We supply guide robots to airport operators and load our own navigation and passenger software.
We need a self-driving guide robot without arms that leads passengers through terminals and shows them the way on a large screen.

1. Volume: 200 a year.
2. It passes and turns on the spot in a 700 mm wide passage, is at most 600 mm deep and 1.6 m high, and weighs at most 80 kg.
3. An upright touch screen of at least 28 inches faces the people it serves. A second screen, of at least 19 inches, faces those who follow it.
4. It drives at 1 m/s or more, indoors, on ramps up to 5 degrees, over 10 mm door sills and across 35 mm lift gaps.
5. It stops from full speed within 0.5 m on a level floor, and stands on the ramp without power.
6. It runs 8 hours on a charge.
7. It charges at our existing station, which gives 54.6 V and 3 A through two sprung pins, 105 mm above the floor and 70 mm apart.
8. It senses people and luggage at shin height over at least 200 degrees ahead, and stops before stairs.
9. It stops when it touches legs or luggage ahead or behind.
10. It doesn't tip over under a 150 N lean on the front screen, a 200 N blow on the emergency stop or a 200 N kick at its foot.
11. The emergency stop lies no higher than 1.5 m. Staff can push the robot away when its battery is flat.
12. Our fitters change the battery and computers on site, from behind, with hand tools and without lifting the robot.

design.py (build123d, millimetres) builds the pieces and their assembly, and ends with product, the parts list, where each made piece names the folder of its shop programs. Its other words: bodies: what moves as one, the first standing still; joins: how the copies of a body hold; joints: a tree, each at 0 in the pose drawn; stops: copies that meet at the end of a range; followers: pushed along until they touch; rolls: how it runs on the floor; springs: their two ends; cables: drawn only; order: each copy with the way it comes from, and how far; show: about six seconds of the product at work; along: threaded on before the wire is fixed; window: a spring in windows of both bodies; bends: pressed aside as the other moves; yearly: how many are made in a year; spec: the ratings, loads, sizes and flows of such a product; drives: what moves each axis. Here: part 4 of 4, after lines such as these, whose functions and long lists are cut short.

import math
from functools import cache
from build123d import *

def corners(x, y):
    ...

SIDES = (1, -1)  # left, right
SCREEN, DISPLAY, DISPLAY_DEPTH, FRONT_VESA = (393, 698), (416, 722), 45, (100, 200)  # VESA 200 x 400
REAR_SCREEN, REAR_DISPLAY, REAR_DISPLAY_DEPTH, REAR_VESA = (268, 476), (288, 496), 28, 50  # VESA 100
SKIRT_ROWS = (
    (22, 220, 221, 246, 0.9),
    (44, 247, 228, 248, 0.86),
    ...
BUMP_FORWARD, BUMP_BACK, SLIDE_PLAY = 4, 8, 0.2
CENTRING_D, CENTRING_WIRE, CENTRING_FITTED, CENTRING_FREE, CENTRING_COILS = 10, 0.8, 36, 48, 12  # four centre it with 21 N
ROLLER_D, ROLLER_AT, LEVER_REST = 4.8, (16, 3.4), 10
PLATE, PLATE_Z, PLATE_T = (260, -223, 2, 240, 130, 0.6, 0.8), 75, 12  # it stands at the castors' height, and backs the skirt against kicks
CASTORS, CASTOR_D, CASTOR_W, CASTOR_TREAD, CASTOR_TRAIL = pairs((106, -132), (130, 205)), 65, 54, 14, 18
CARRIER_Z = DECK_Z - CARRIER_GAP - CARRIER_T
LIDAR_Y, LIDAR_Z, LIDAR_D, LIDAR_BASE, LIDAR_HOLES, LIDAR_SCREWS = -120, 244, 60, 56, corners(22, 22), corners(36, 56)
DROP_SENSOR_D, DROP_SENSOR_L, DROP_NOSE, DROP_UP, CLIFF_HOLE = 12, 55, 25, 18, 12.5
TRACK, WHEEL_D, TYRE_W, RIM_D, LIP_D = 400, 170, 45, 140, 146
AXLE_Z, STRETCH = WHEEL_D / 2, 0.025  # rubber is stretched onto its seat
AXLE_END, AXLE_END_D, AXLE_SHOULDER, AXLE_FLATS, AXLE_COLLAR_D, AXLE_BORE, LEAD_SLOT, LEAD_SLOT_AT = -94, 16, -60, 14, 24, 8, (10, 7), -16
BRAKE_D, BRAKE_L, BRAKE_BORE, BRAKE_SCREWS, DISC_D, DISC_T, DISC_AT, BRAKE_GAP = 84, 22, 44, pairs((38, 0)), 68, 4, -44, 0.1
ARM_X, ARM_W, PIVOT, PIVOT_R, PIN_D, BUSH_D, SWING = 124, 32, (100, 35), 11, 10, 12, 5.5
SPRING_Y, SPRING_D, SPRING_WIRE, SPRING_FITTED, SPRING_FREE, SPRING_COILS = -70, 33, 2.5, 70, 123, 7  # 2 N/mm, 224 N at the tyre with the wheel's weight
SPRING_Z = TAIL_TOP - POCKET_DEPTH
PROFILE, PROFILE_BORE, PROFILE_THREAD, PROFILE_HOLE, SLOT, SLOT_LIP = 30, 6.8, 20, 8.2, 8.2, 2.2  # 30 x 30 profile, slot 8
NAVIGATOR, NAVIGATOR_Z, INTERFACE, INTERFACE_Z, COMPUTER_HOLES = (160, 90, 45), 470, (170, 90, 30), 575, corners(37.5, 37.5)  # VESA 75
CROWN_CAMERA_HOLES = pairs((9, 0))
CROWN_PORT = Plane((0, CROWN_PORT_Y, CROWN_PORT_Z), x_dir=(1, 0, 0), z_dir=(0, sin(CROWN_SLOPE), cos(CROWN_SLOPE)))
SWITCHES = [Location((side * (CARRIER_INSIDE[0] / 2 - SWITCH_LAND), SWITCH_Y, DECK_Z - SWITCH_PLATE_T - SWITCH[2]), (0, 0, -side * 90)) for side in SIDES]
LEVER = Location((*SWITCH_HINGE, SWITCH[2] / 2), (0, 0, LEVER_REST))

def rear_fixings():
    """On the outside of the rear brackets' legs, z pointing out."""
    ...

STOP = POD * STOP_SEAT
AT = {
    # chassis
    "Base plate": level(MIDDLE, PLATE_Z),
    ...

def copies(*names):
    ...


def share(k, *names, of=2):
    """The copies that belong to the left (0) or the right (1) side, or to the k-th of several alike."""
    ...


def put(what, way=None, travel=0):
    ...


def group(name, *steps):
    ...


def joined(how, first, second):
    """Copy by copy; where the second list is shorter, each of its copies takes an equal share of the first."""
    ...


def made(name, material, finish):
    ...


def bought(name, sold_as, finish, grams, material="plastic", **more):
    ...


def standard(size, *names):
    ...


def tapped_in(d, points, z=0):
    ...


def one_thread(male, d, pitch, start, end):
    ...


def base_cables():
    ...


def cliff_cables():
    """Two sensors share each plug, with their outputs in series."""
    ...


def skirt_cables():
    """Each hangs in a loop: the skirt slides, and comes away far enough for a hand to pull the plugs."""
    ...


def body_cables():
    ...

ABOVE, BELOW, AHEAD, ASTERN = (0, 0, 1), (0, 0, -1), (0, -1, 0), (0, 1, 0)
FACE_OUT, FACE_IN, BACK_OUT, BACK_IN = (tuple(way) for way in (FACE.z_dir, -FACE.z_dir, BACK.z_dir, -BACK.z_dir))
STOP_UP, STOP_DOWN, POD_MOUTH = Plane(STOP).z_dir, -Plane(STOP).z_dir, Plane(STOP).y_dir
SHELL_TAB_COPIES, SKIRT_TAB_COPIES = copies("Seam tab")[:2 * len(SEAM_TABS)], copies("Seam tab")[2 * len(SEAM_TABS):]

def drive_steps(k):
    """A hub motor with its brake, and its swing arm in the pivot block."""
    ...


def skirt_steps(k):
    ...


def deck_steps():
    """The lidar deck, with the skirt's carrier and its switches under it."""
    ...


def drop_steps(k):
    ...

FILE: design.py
def order():
    nuts, screws, frame_screws, side_pads = copies("Slot nut"), copies("Slot screw"), copies("Frame screw"), copies("Side pad")
    brackets, bracket_screws, washers, shell_screws = copies("Shell bracket"), copies("Shell bracket screw"), copies("Rear shell washer"), copies("Rear shell screw")
    outward = [Plane(place).z_dir for place in rear_fixings()]
    cliff, upper_nuts, lower_nuts = copies("Cliff sensor"), share(0, "Cliff sensor nut"), share(1, "Cliff sensor nut")
    return [
        put("Base plate"), *drive_steps(0), *drive_steps(1),
        put("Post", ABOVE, 200), put("Side rail", BELOW, 100), put("Post foot screw, thread lock", BELOW, 100),
        put(cliff[:4], ABOVE, 60), put(upper_nuts[:4], ABOVE, 60), put(lower_nuts[:4], BELOW, 60),
        *[put(share(k, "Castor stem", "Castor fork", "Castor wheels", "Castor tread", of=4), BELOW, 100) for k in range(4)],
        put("Converter", ABOVE, 200), put("Converter screw", ABOVE, 200),
        put("Battery tray", ABOVE, 200), put("Tray screw", ABOVE, 200), put(share(0, "Battery pad") + side_pads[:1], ABOVE, 200),
        group("shelf", put("Board shelf"), put("Standoff", BELOW, 120), put("Driver stud", BELOW, 120), put(share(1, "Battery pad") + side_pads[1:], BELOW, 110)),
        put("@shelf", ABOVE, 200), put("Motor driver", ABOVE, 100), put("Driver nut", ABOVE, 100),
        put("Controller board", ABOVE, 100), put("Power board", ABOVE, 100), put("Board screw", ABOVE, 100), put("Shelf screw", ABOVE, 200), put("Battery", ASTERN, 330),
        group("battery stop", put("Battery stop"), put(cliff[4:], ABOVE, 60), put(upper_nuts[4:], ABOVE, 60), put(lower_nuts[4:], BELOW, 60)),
        put("@battery stop", ASTERN, 80), put("Battery stop screw", ABOVE, 200),
        *deck_steps(), put("Neck wall", ABOVE, 60),
        group(
            "frame", put("Upright-1"), put("Crossbar", (-1, 0, 0), 20), put("Left cheek", (1, 0, 0), 20), put(frame_screws[:4], (1, 0, 0), 90),
            put([nuts[k] for k in (1, 3, 4)], (-1, 0, 0), 200), put([nuts[k] for k in (0, 2, 5)], (-1, 0, 0), 100),
            put("Upright-2", (-1, 0, 0), 20), put("Right cheek", (-1, 0, 0), 20), put(frame_screws[4:], (-1, 0, 0), 90), put("Cheek nut", BACK_IN, 20), put("Cable clip", ASTERN, 70),
        ),
        group(
            "body", put("Body deck"), put("Upper grommet", ABOVE, 20), put("Speaker", BELOW, 50), put("Speaker screw", BELOW, 20),
            *[put(share(k, "Fan frame", "Fan rotor"), ABOVE, 40) for k in range(2)], put("Fan screw", ABOVE, 50),
            *drop_steps(0), *drop_steps(1), put("Drop bracket screw", ABOVE, 50), put("Reserve battery", ABOVE, 50), put("Reserve battery screw", ABOVE, 50),
            put(brackets[2:], ABOVE, 50), *[put(nut, -way, 10) for nut, way in zip(copies("Shell bracket nut"), outward)], put(bracket_screws[2:], ABOVE, 50),
            put("@frame", ABOVE, 50), put("Upright screw", BELOW, 40),
        ),
        put("@body", ABOVE, 30), put("Cheek screw", ABOVE, 40),
        *skirt_steps(0), *skirt_steps(1), put("Hanger screw", ABOVE, 70),
        group(
            "computers", put("Computer tray"), put("Fuse block nut", AHEAD, 10), put("Navigation computer", ASTERN, 20), put("Interface computer", ASTERN, 60),
            put("Computer screw", AHEAD, 20), put("Fuse block", ASTERN, 60), put("Fuse block screw", ASTERN, 60),
        ),
        put("@computers", ASTERN, 160), put(screws[:4], ASTERN, 160),
        group("crown", put("Crown bracket"), put("Positioning camera", ABOVE, 20), put("Crown screw", BELOW, 150)),
        put("@crown", AHEAD, 100), put(screws[4:], AHEAD, 100),
        group("front display", put(copies("Front display", "Front screen")), put("Display bar", FACE_IN, 50), put("Front display screw", FACE_IN, 20)),
        put("@front display", FACE_OUT, 100), put("Bar screw", FACE_IN, 30),
        group(
            "front shell", put("Front shell"), put("Face panel", FACE_OUT, 20), put("Smile diffuser", FACE_OUT, 20), put("Shell boss", FACE_IN, 20), put("Boss insert", FACE_IN, 20),
            put("Smile board", FACE_IN, 30), put("Smile board screw", FACE_IN, 30), put("Face camera", FACE_IN, 10), put("Antenna", FACE_IN, 20),
            put("Microphone gasket", FACE_IN, 20), put("Microphone array", FACE_IN, 30), put("Microphone screw", FACE_IN, 30),
            *[put(SHELL_TAB_COPIES[3 * k:][:3] + share(k, "Face tab") + [brackets[k]], (-side, 0, 0), 20) for k, side in enumerate(SIDES)], put("Seam seal", ASTERN, 200),
        ),
        put("@front shell", FACE_OUT, 400), put("Front shell screw", FACE_IN, 30), put(bracket_screws[:2], ABOVE, 50),
        group(
            "pod", put("Stop pod"), put(copies("Emergency stop body", "Emergency stop head"), STOP_UP, 60),
            put("Emergency stop nut") | {"path": [list(STOP_DOWN * 12), list(POD_MOUTH * 60)]}, put("Emergency stop contacts", POD_MOUTH, 60),
        ),
        group(
            "rear display", put("Rear plate"), put("Rear plate nut", BACK_IN, 30), put(copies("Rear display", "Rear screen"), BACK_OUT, 40), put("Rear display screw", BACK_IN, 20),
            put("@pod", BACK_OUT, 40), put("Pod screw", BACK_OUT, 70),
            put(copies("Power button", "Release button"), BACK_OUT, 40), put(copies("Power button nut", "Release button nut"), BACK_IN, 40), put("Charge socket", BACK_IN, 30), put("Charge socket nut", BACK_OUT, 30),
        ),
        put("@rear display", BACK_OUT, 120), put("Rear plate screw", BACK_OUT, 120),
        group(
            "rear shell", put("Rear shell"), put("Rear panel", BACK_OUT, 20), put("Crown window", CROWN_PORT.z_dir, 20),
            *[put(share(k, "Rear tab"), (-side, 0, 0), 20) for k, side in enumerate(SIDES)],
        ),
        put("@rear shell", ASTERN, 400), put(washers[:4], BACK_OUT, 40), put(shell_screws[:4], BACK_OUT, 40),
        *[put(copy, way, 30) for k, way in enumerate(outward, 4) for copy in (washers[k], shell_screws[k])],
    ]


def bodies():
    moving = {"chassis": copies("Base plate"), "stop button": copies("Emergency stop head")}
    moving["bumper"] = copies("Skirt carrier", "Front skirt", "Rear skirt", "Skirt hanger", "Hanger insert", "Hanger screw", "Sonar bezel", "Sonar", "Dock receiver", "Depth camera", "Safety edge")
    moving["bumper"] += copies("Ring diffuser", "Rear lip", "Light strip", "Charging contact", "Ring terminal", "Terminal screw") + SKIRT_TAB_COPIES
    for k, name in enumerate(("left", "right")):
        moving[f"{name} arm"] = share(k, "Swing arm", "Pivot bush", "Axle clamp", "Clamp screw, thread lock", "Hub axle", "Lead grommet", "Lead sleeve", "Motor stator", "Motor winding", "Bearing inner ring", "Encoder reader", "Brake body", "Brake screw, thread lock")
        moving[f"{name} wheel"] = share(k, "Hub shell", "Hub cover", "Hub screw, thread lock", "Motor magnet ring", "Bearing outer ring", "Encoder ring", "Tyre", "Brake disc")
        moving[f"{name} switch lever"] = share(k, "Bumper switch lever")
    for k, name in enumerate(CASTOR_NAMES):
        moving[f"{name} fork"], moving[f"{name} castor"] = share(k, "Castor fork", of=4), share(k, "Castor wheels", "Castor tread", of=4)
    return moving


def joints():
    found = [{"name": "stop button", "type": "slide", "on": "chassis", "moves": "stop button", "at": list(STOP.position), "axis": list(STOP_DOWN), "range": [0, 5], "holds_by": copies("Emergency stop head", "Emergency stop body")}]
    found.append({"name": "bumper", "type": "slide", "on": "chassis", "moves": "bumper", "at": [0, 0, CARRIER_Z], "axis": list(ASTERN), "range": [-BUMP_FORWARD, BUMP_BACK]})
    for side, name, switch in zip(SIDES, ("left", "right"), SWITCHES):
        found += [
            {"name": f"{name} bumper switch", "type": "hinge", "on": "chassis", "moves": f"{name} switch lever", "at": list((switch * LEVER).position), "axis": list(BELOW), "range": [0, LEVER_REST]},
            {"name": f"{name} suspension", "type": "hinge", "on": "chassis", "moves": f"{name} arm", "at": [side * ARM_X, *PIVOT], "axis": [-1, 0, 0], "range": [-SWING, SWING]},
            {"name": f"{name} wheel", "type": "hinge", "on": f"{name} arm", "moves": f"{name} wheel", "at": [side * TRACK / 2, 0, AXLE_Z], "axis": [1, 0, 0]},
        ]
    for (x, y), name in zip(CASTORS, CASTOR_NAMES):
        found += [
            {"name": f"{name} swivel", "type": "hinge", "on": "chassis", "moves": f"{name} fork", "at": [x, y, PLATE_Z], "axis": [0, 0, 1]},
            {"name": f"{name} castor", "type": "hinge", "on": f"{name} fork", "moves": f"{name} castor", "at": [x, y + CASTOR_TRAIL, CASTOR_D / 2], "axis": [1, 0, 0]},
        ]
    return found


CASTOR_NAMES = ("front left", "front right", "rear left", "rear right")
STEEL, ALUMINIUM, SHEET_ALUMINIUM, BAR_STEEL, BLACK = "mild steel S235", "aluminium 6061-T6", "aluminium 5052-H32", "free-cutting steel 11SMnPb30", "black plastic"
MOTOR = "frameless outer-rotor brushless motor 110 x 20, 48 V, 100 W, 5 N m, with Hall sensors"
ENCODER = "magnetic ring encoder, 4096 counts"
WASHER = "large or penny washer ISO7093 M4, 12 x 1, zinc steel"
BRAKE_UNIT = "flat spring-applied brake 84 x 22, 5 N m, 24 V, 12 W to release, 3 W to hold, disc for a 32 mm square"
SWITCH_UNIT = "roller lever microswitch 19.8 x 10.2 x 6.4, 5 A, with solder tags"
CASTOR = "stem castor with twin 65 mm wheels, polyurethane treads, ball bearings in wheels and swivel, M10 x 15, 60 kg"
RANGE_SENSOR = "infrared time-of-flight distance sensor M12 x 1, range 2 m, switching window, 12 V"
FAN_UNIT = "axial fan 80 x 80 x 25, 12 V, 2 W, 64 m3/h"
FRONT_UNIT, REAR_UNIT = "open-frame touch display 32 inch, 1920 x 1080, 12 V, 22 W", "open-frame display 21.5 inch, 1920 x 1080, 12 V, 12 W"
STOP_UNIT = "latching mushroom emergency stop for a 22.3 mm hole, two NC contacts"
BUTTON_UNIT, SOCKET_UNIT = "stainless on-off push switch M16 x 1, 60 V, 3 A", "round charging inlet M16 x 1, three pins, 7 A"
RELEASE_UNIT = "stainless momentary push button M16 x 1, two poles, 60 V, 3 A"

product = {
    "name": "Airport guide robot with screen",
    "yearly": 200,
    "pieces": {
        **made("Front shell", "ABS", "white plastic"), **made("Rear shell", "ABS", "white plastic"),
        **made("Front skirt", "ABS", "white plastic"), **made("Rear skirt", "ABS", "white plastic"),
        **made("Face panel", "acrylic", BLACK), **made("Rear panel", "acrylic", BLACK), **made("Neck wall", "acrylic", "white plastic"), **made("Crown window", "acrylic", "clear"),
        **made("Smile diffuser", "acrylic", "#7fb8f5 plastic"), **made("Ring diffuser", "PET", "#7a4fe0 plastic"), **made("Rear lip", "PET", "white plastic"),
        **made("Sonar bezel", "resin", "#8d8d90 plastic"), **made("Skirt hanger", "ABS", BLACK), **made("Shell boss", "ABS", "white plastic"),
        **made("Base plate", STEEL, "black paint"), **made("Lidar deck", STEEL, "black paint"), **made("Body deck", SHEET_ALUMINIUM, "black paint"),
        **made("Post", BAR_STEEL, "zinc steel"), **made("Slit post", BAR_STEEL, "blackened steel"),
        **made("Lidar bracket", STEEL, "zinc steel"), **made("Battery tray", STEEL, "zinc steel"), **made("Board shelf", STEEL, "zinc steel"),
        **made("Battery pad", "felt", "grey felt"), **made("Side pad", "foam", "black rubber"), **made("Microphone gasket", "foam", "black rubber"),
        **made("Battery stop", STEEL, "zinc steel"), **made("Charging contact", "brass C360", "nickel"),
        **made("Power board", "FR4", "green plastic"), **made("Controller board", "FR4", "green plastic"), **made("Smile board", "FR4", "white plastic"),
        **made("Hub shell", ALUMINIUM, "aluminium"), **made("Hub cover", ALUMINIUM, "aluminium"), **made("Hub axle", "steel C45", "blackened steel"),
        **made("Swing arm", ALUMINIUM, "aluminium"), **made("Pivot block", ALUMINIUM, "aluminium"), **made("Axle clamp", STEEL, "zinc steel"),
        **made("Pivot pin", "stainless steel 303", "stainless steel"), **made("Spring guide", BAR_STEEL, "zinc steel"), **made("Stop stud", BAR_STEEL, "zinc steel"),
        **made("Spring", "spring steel", "blackened steel"), **made("Buffer", "rubber NR", "black rubber"),
        **made("Upright", "aluminium 6063-T6", "aluminium"), **made("Crossbar", "aluminium 6063-T6", "aluminium"),
        **made("Left cheek", SHEET_ALUMINIUM, "aluminium"), **made("Right cheek", SHEET_ALUMINIUM, "aluminium"), **made("Display bar", SHEET_ALUMINIUM, "aluminium"),
        **made("Rear plate", SHEET_ALUMINIUM, "aluminium"), **made("Computer tray", SHEET_ALUMINIUM, "aluminium"), **made("Crown bracket", SHEET_ALUMINIUM, "aluminium"),
        **made("Seam tab", SHEET_ALUMINIUM, "aluminium"), **made("Rear tab", SHEET_ALUMINIUM, "aluminium"), **made("Face tab", SHEET_ALUMINIUM, "aluminium"),
        **made("Shell bracket", SHEET_ALUMINIUM, "aluminium"), **made("Drop bracket", SHEET_ALUMINIUM, "aluminium"),
        **made("Skirt carrier", SHEET_ALUMINIUM, "aluminium"), **made("Carrier guide", "PA12", BLACK), **made("Centring spring", "spring steel", "blackened steel"),
        **made("Side rail", STEEL, "black paint"), **made("Switch plate", STEEL, "zinc steel"), **made("Bump spring", "rubber NR", "black rubber"), **made("Stop pod", "PA12", "yellow plastic"),
        **standard("ISO7380 M3x6", "Board screw", "Lidar screw", "Speaker screw", "Crown screw"),
        **standard("ISO7380 M4x8", "Computer screw", "Fuse block screw", "Bar screw", "Smile board screw", "Terminal screw", "Tray screw", "Shelf screw"),
        **standard("ISO7380 M4x8", "Drop bracket screw", "Shell bracket screw", "Microphone screw", "Battery stop screw", "Switch plate screw", "Reserve battery screw"),
        **standard("ISO7380 M4x10", "Converter screw", "Bracket screw", "Hanger screw", "Rear display screw", "Rear plate screw", "Pod screw"),
        **standard("ISO7380 M4x12", "Hub screw, thread lock", "Front shell screw", "Rear shell screw"), **standard("ISO7380 M4x30", "Fan screw"),
        **standard("ISO7380 M4x20", "Carrier screw, thread lock"), **standard("ISO7380 M4x40", "Brake screw, thread lock"), **standard("ISO7380 M6x10", "Post top screw", "Slot screw"),
        **standard("ISO4762 M2x10", "Switch screw"), **standard("ISO4017 M8x140", "Spring bolt"), **standard("ISO4032 M8", "Spring lock nut"),
        **standard("STUD M4x10", "Driver stud"), **standard("ISO4032 M4", "Driver nut"),
        **standard("ISO7380 M6x12", "Front display screw"),
        **standard("ISO7380 M6x25", "Clamp screw, thread lock", "Post foot screw, thread lock", "Block screw, thread lock", "Stud screw, thread lock"),
        **standard("ISO7380 M8x20", "Slit post screw", "Upright screw", "Cheek screw"), **standard("ISO7380 M8x50", "Frame screw"),
        **standard("CLINCH M4", "Bracket nut", "Cheek nut", "Fuse block nut", "Rear plate nut", "Shell bracket nut"), **standard("STANDOFF M3x8", "Standoff"),
        **standard("INSERT M4x6", "Hanger insert", "Boss insert"), **standard("ISO4035 M12x1", "Drop sensor nut", "Cliff sensor nut"),
        **standard("BEARING 6203", "Bearing inner ring", "Bearing outer ring"),
        **bought("Slot nut", "T-slot nut for 30 x 30 profile, slot 8, M6", "zinc steel", 6, "mild steel", threads=one_thread(False, 6, 1, 1.2 - SLOT_LIP, -4 - SLOT_LIP)),
        **bought("Pivot bush", "flanged plain bush 10 x 12 x 10, flange 18, plastic", "dark grey plastic", 0.7, "filled pa6 with solid lubricant"),
        **bought("Circlip", "shaft circlip DIN 471 10 x 1, groove 9.6 x 1.1", "blackened steel", 0.4, "spring steel", flexible=True),
        **bought("Lower grommet", "rubber grommet for a 38 mm hole, 38 x 32, 4 mm panel", "black rubber", 6, "rubber"),
        **bought("Upper grommet", "rubber grommet for a 38 mm hole, 38 x 32, 5 mm panel", "black rubber", 6, "rubber"),
        **bought("Lead grommet", "oval silicone grommet 10 x 7", "grey rubber", 0.1, "silicone"), **bought("Lead sleeve", "silicone cable sleeve 8 x 6.6", "grey rubber", 0.2, "silicone"),
        **bought("Cable clip", "self-adhesive cable clip 23 x 10", BLACK, 2, "pa6"),
        **bought("Rear shell washer", WASHER, "zinc steel", 0.77, "mild steel"),
        **bought("Bumper switch", SWITCH_UNIT, BLACK, 1.3, "pbt"), **bought("Bumper switch lever", SWITCH_UNIT, "stainless steel", 0.25, "stainless steel 301"),
        **bought("Bumper switch terminals", SWITCH_UNIT, "tin", 0.28, "brass"),
        **bought("Brake body", BRAKE_UNIT, "zinc steel", 560, "steel", threads=tapped_in(4, BRAKE_SCREWS, AXLE_SHOULDER)), **bought("Brake disc", BRAKE_UNIT, "dark grey plastic", 20, "friction lining"),
        **bought("Seam seal", "self-adhesive soft EPDM strip 3.5 x 1.2", "light grey rubber", 10, "rubber EPDM"),
        **bought("Ring terminal", "ring terminal M4, 1.5 mm2", "tin", 1, "copper"),
        **bought("Castor stem", CASTOR, "zinc steel", 26, "zinc steel", threads=one_thread(True, 10, 1.5, 0, 15)),  # set with thread lock
        **bought("Castor fork", CASTOR, "dark grey paint", 160, "steel"), **bought("Castor wheels", CASTOR, "dark grey plastic", 90, "pa6, glass-filled"),
        **bought("Castor tread", CASTOR, "grey rubber", 17, "polyurethane rubber"),
        **bought("Tyre", "solid polyurethane stretch-on tyre 170 x 45, for a 140 rim", "black rubber", 380, "polyurethane rubber"),
        **bought("Motor stator", MOTOR, "steel", 660, "electrical steel"), **bought("Motor winding", MOTOR, "copper", 300, "copper"), **bought("Motor magnet ring", MOTOR, "nickel", 380, "steel"),
        **bought("Encoder ring", ENCODER, BLACK, 7), **bought("Encoder reader", ENCODER, "green plastic", 4),
        **bought("Battery", "lithium-ion battery 48 V 24 Ah, 65 cells 21700, with handle, protection board, thermistor and CAN", "blue plastic", 5600),
        **bought("Reserve battery", "lithium primary battery 48 V 1.5 Ah, 16 cells CR123A with PTC protection, ten years' shelf life", BLACK, 300),
        **bought("Motor driver", "two-channel brushless servo driver, 48 V, 2 x 15 A peak, CAN, safe torque off", "black paint", 450, "aluminium"),
        **bought("Converter", "DC-DC converter 48 V to 12 V, 10 A", "aluminium", 300, "aluminium"),
        **bought("Fuse block", "fused terminal block 12 V, 6 ways", BLACK, 70),
        **bought("Navigation computer", "fanless navigation computer 12 V, 10 W, with inertial sensor", "black paint", 750, "aluminium", threads=tapped_in(4, COMPUTER_HOLES)),
        **bought("Interface computer", "interface computer 12 V, 8 W, two video outputs, amplifier and radios", "black paint", 480, "aluminium", threads=tapped_in(4, COMPUTER_HOLES)),
        **bought("Lidar", "2D lidar scanner, 270 degrees, 12 V, 3 W", BLACK, 180, threads=tapped_in(3, LIDAR_HOLES)),
        **bought("Drop sensor", RANGE_SENSOR, "nickel", 20, "brass", threads=one_thread(True, DROP_SENSOR_D, 1, 1, DROP_SENSOR_L - 1)),
        **bought("Cliff sensor", RANGE_SENSOR, "nickel", 20, "brass", threads=one_thread(True, DROP_SENSOR_D, 1, 1, DROP_SENSOR_L - 1)),
        **bought("Sonar", "ultrasonic range sensor, 40 kHz, 5 V", "#55565a plastic", 14),
        **bought("Dock receiver", "infrared dock beacon receiver, two channels, 5 V", BLACK, 6),
        **bought("Depth camera", "stereo depth camera, USB", BLACK, 60),
        **bought("Safety edge", "rubber safety edge with contact strip 5 x 5 and 8k2 end resistor", "dark grey rubber", 20, "rubber"),
        **bought("Light strip", "side-lit LED strip 3 mm, violet, 12 V, 4 W", "#9b78f0 plastic", 15, "polyimide circuit"),
        **bought("Speaker", "3 inch loudspeaker with closed basket, 4 ohm, 10 W", "black paint", 177, "steel"),
        **bought("Fan frame", FAN_UNIT, BLACK, 44, "pbt, glass-filled"), **bought("Fan rotor", FAN_UNIT, "dark grey plastic", 30, "pbt, glass-filled"),
        **bought("Front display", FRONT_UNIT, "dark grey paint", 5000, "steel", threads=tapped_in(6, corners(*FRONT_VESA), -DISPLAY_DEPTH)),
        **bought("Front screen", FRONT_UNIT, "#3c4652 paint", 2000, "glass"),
        **bought("Rear display", REAR_UNIT, "dark grey paint", 2400, "steel", threads=tapped_in(4, corners(REAR_VESA, REAR_VESA), -REAR_DISPLAY_DEPTH)),
        **bought("Rear screen", REAR_UNIT, "#3c4652 paint", 700, "glass"),
        **bought("Positioning camera", "infrared ceiling camera, USB", BLACK, 25, threads=tapped_in(3, CROWN_CAMERA_HOLES)),
        **bought("Microphone array", "linear microphone array, four capsules, USB", BLACK, 25),
        **bought("Face camera", "pinhole camera module, USB", BLACK, 2),
        **bought("Antenna", "self-adhesive flexible antenna", BLACK, 1),
        **bought("Emergency stop body", STOP_UNIT, BLACK, 14, "pa6", threads=one_thread(True, 22, 1.5, -13, -0.5)),
        **bought("Emergency stop head", STOP_UNIT, "red plastic", 14, "pa6"), **bought("Emergency stop contacts", STOP_UNIT, "grey plastic", 28, "pa6"),
        **bought("Emergency stop nut", STOP_UNIT, "grey plastic", 4, "pa6", threads=one_thread(False, 22, 1.5, 0, 6)),
        **bought("Power button", BUTTON_UNIT, "stainless steel", 16, "stainless steel 304", threads=one_thread(True, 16, 1, 0, -15)),
        **bought("Power button nut", BUTTON_UNIT, "nickel", 2.4, "brass", threads=one_thread(False, 16, 1, 0, 3)),
        **bought("Release button", RELEASE_UNIT, "stainless steel", 16, "stainless steel 304", threads=one_thread(True, 16, 1, 0, -15)),
        **bought("Release button nut", RELEASE_UNIT, "nickel", 2.4, "brass", threads=one_thread(False, 16, 1, 0, 3)),
        **bought("Charge socket", SOCKET_UNIT, "nickel", 12, "zinc alloy", threads=one_thread(True, 16, 1, 0, 11.5)),
        **bought("Charge socket nut", SOCKET_UNIT, "nickel", 1.4, "brass", threads=one_thread(False, 16, 1, 0, 2)),
    },
    "bodies": bodies(),
    "joins": [
        *joined("press", "Pivot bush", "Swing arm"), *joined("press", "Motor stator", "Hub axle"),
        *joined("press", copies("Bearing outer ring")[::2], "Hub shell"), *joined("press", copies("Bearing outer ring")[1::2], "Hub cover"),
        *joined("press", copies("Standoff", "Driver stud"), "Board shelf"), *joined("press", "Bracket nut", "Lidar bracket"),
        *joined("press", copies("Cheek nut")[::2], "Right cheek"), *joined("press", copies("Cheek nut")[1::2], "Left cheek"),
        *joined("press", "Fuse block nut", "Computer tray"), *joined("press", "Rear plate nut", "Rear plate"), *joined("press", "Shell bracket nut", copies("Shell bracket")[2:]),
        *joined("press", "Tyre", "Hub shell"), *joined("press", "Buffer", "Stop stud"),  # rubber that is stretched on
        *joined("press", "Hanger insert", "Skirt hanger"), *joined("press", "Boss insert", "Shell boss"),  # knurled, and melted in with a hot tip
        *joined("glue", "Motor magnet ring", "Hub shell"), *joined("glue", "Lead grommet", "Hub axle"), *joined("glue", "Lead sleeve", "Hub axle"),
        *joined("glue", "Encoder ring", "Hub cover"), *joined("glue", "Encoder reader", "Motor stator"),
        *joined("glue", "Skirt hanger", copies("Front skirt", "Rear skirt")), *joined("glue", copies("Shell boss", "Face tab") + SHELL_TAB_COPIES + copies("Shell bracket")[:2], "Front shell"),
        *joined("glue", SKIRT_TAB_COPIES, copies("Front skirt", "Rear skirt")), *joined("glue", "Ring diffuser", "Front skirt"), *joined("glue", copies("Rear lip", "Charging contact"), "Rear skirt"),
        *joined("glue", "Bump spring", "Stop stud"),
        *joined("glue", "Sonar bezel", 3 * copies("Front skirt") + copies("Rear skirt")), *joined("glue", "Sonar", "Sonar bezel"), *joined("glue", copies("Rear tab", "Crown window"), "Rear shell"),
        # What follows is self-adhesive, or sits on elastic tape that takes up unlike growth; the tape's thickness is left out
        *joined("glue", "Battery pad", copies("Battery tray", "Board shelf")), *joined("glue", "Side pad", copies("Battery tray", "Board shelf", "Board shelf")),
        *joined("glue", copies("Depth camera", "Safety edge"), "Front skirt"), *joined("glue", "Dock receiver", "Rear skirt"),
        *joined("glue", "Neck wall", "Lidar deck"), *joined("glue", "Light strip", "Ring diffuser"),
        *joined("glue", copies("Face panel", "Smile diffuser", "Face camera", "Antenna", "Microphone gasket", "Seam seal"), "Front shell"), *joined("glue", "Rear panel", "Rear shell"),
        *joined("glue", copies("Cable clip")[::2], ["Upright-2"]), *joined("glue", copies("Cable clip")[1::2], ["Upright-1"]),
    ],
    "joints": joints(),
    "stops": [
        {"joint": f"{name} suspension", "at": at, "between": [*share(k, "Swing arm"), buffer]}
        for k, name in enumerate(("left", "right")) for at, buffer in zip((-SWING, SWING), share(k, "Buffer", "Bump spring"))
    ] + [{"joint": "bumper", "at": at, "between": ["Skirt carrier-1", "Carrier guide-1"]} for at in (-BUMP_FORWARD, BUMP_BACK)],
    "bends": [share(k, "Bump spring", "Swing arm") for k in range(2)],
    "followers": [{"joint": f"{name} bumper switch", "between": [lever, "Skirt carrier-1"], "toward": -1} for name, lever in zip(("left", "right"), copies("Bumper switch lever"))],
    "springs": [
        {"copy": f"Spring-{k + 1}", "from": [f"{name} arm", [side * ARM_X, SPRING_Y, SPRING_Z]], "to": ["chassis", [side * ARM_X, SPRING_Y, SPRING_Z + SPRING_FITTED]]}
        for k, (side, name) in enumerate(zip(SIDES, ("left", "right")))
    ] + [
        {"copy": copy, "from": ["chassis", list(place.position)], "to": ["bumper", list((place * Pos(0, 0, CENTRING_FITTED)).position)], "window": True}
        for copy, place in zip(copies("Centring spring"), AT["Centring spring"])
    ],
    "drives": [{"joint": f"{name} wheel", "by": share(k, "Motor stator", "Motor magnet ring"), "rated": 5, "peak": 12, "speed": 810, "brake": True} for k, name in enumerate(("left", "right"))],

    "rolls": {"along": [0, -1, 0], "wheels": [["left wheel", "Tyre-1"], ["right wheel", "Tyre-2"], *[[f"{name} castor", *share(k, "Castor tread", of=4)] for k, name in enumerate(CASTOR_NAMES)]]},
    # 48 V: battery (20 A fuse on the power board) -> main relay, closed by the power button -> converter, 2.5 A;
    #       -> precharge and drive relay -> motor driver, 18 A peak -> each hub motor, 9 A peak, with Hall and encoder lines in its lead.
    #       Both relays break 25 A at 72 V DC.
    # Brakes: both coils in series behind the stop button, 0.5 A to release and 0.25 A to hold, switched by the controller.
    #       Without current they give 2 x 5 N m: twice what a 5 degree slope asks, and a stop from 1 m/s, the controller's limit, in 0.31 m.
    #       The release button feeds them from the battery or, through a second diode, from the reserve battery, so that a robot with
    #       a flat or failed pack can be pushed away. The driver brakes with no more than they do, so that all four castors keep the floor; tests must confirm it.
    # Charging: 54.6 V, 3 A from the dock contacts or the socket, each through a diode, so that the contacts stay dead.
    #       The controller reads the dock's voltage. The cord's plug grounds the third pin, which drops the drive relay and the brakes.
    # 12 V: converter, 10 A -> controller with the cliff and drop sensors, lidar, and the fuse block -> both computers, both displays, both fans.
    # 5 V and 3.3 V: on the controller, 0.5 A -> sonars, dock receiver and logic. It switches both lights, and reads sonars, floor sensors,
    #       the bumper's two closed contacts in series and the safety edge with its end resistor: a broken lead reads as a stop.
    # Floor: a cliff or drop sensor's output is closed only while it finds the floor within its window, so a leg in the beam doesn't pass for floor.
    #       An open drop sensor, and the first 0.8 m after a turn, hold the speed to 0.4 m/s (0.25 astern); an open cliff sensor stops it within 65 mm.
    # Stop button: one contact cuts the drive relay's coil and the brakes. The other cuts the driver's safe torque off input, through
    #       the CAN lead, and tells the controller, which then sees by the drive rail's voltage whether the relay has opened.
    # Data: controller -CAN- driver and battery; controller, lidar, depth and ceiling cameras -> navigation computer -Ethernet-
    #       interface computer -> displays, speakers, microphones, face camera, antennas.
    # On each board, plugs of one series and pin count have one pin-out. Controller: supply VH 2, stop Micro-Fit 2, lights XH 2, floor sensors XH 3,
    #       sonars and dock receiver XH 4, link XH 5, bumper and safety edge PH 2, host PH 3, CAN PH 4. Power board: battery XT60 male, drive XT60 female,
    #       converter NV 2, dock VH 2, socket VH 3, stop Micro-Fit 2, power button Micro-Fit 3, brakes XH 2, release XH 4, link XH 5, reserve battery PH 2.
    # The plugs and the ties that bundle the leads are left out
    "cables": base_cables() + cliff_cables() + skirt_cables() + body_cables(),
    "order": order(),
    "show": [
        {"light": True, "seconds": 0.5},
        {"move": {"roll": 900}, "seconds": 2.2},
        {"move": {"bumper": BUMP_BACK}, "seconds": 0.3},
        {"move": {"bumper": 0}, "seconds": 0.3},
        {"move": {"left suspension": SWING, "right suspension": SWING}, "seconds": 0.5},
        {"move": {"left suspension": 0, "right suspension": 0}, "seconds": 0.5},
        {"move": {f"{name} swivel": 180 for name in CASTOR_NAMES}, "seconds": 0.7},
        {"move": {"roll": 300}, "seconds": 1.5},
    ],
    "spec": {
        # It takes 82 W standing and 112 W driving, a third of the time; nine tenths of the battery are 1011 Wh, or 809 Wh once it has lost a fifth
        "grams": 70000, "size": [624, 520, 1433], "volts": 48, "watts": 92, "run_hours": 8,
        "loads": [  # a slam on the stop button, a hand that leans on the screen, a kick, which the base plate takes once the skirt has slid to its stop
            {"on": "Emergency stop head-1", "newtons": 200, "way": list(STOP_DOWN)},
            {"on": "Front screen-1", "newtons": 150, "way": list(FACE_IN)},
            {"on": "Front skirt-1", "newtons": 200, "way": list(ASTERN), "at": [0, -SKIRT_ROWS[2][2], SKIRT_ROWS[2][0]]},
        ],
    },
}
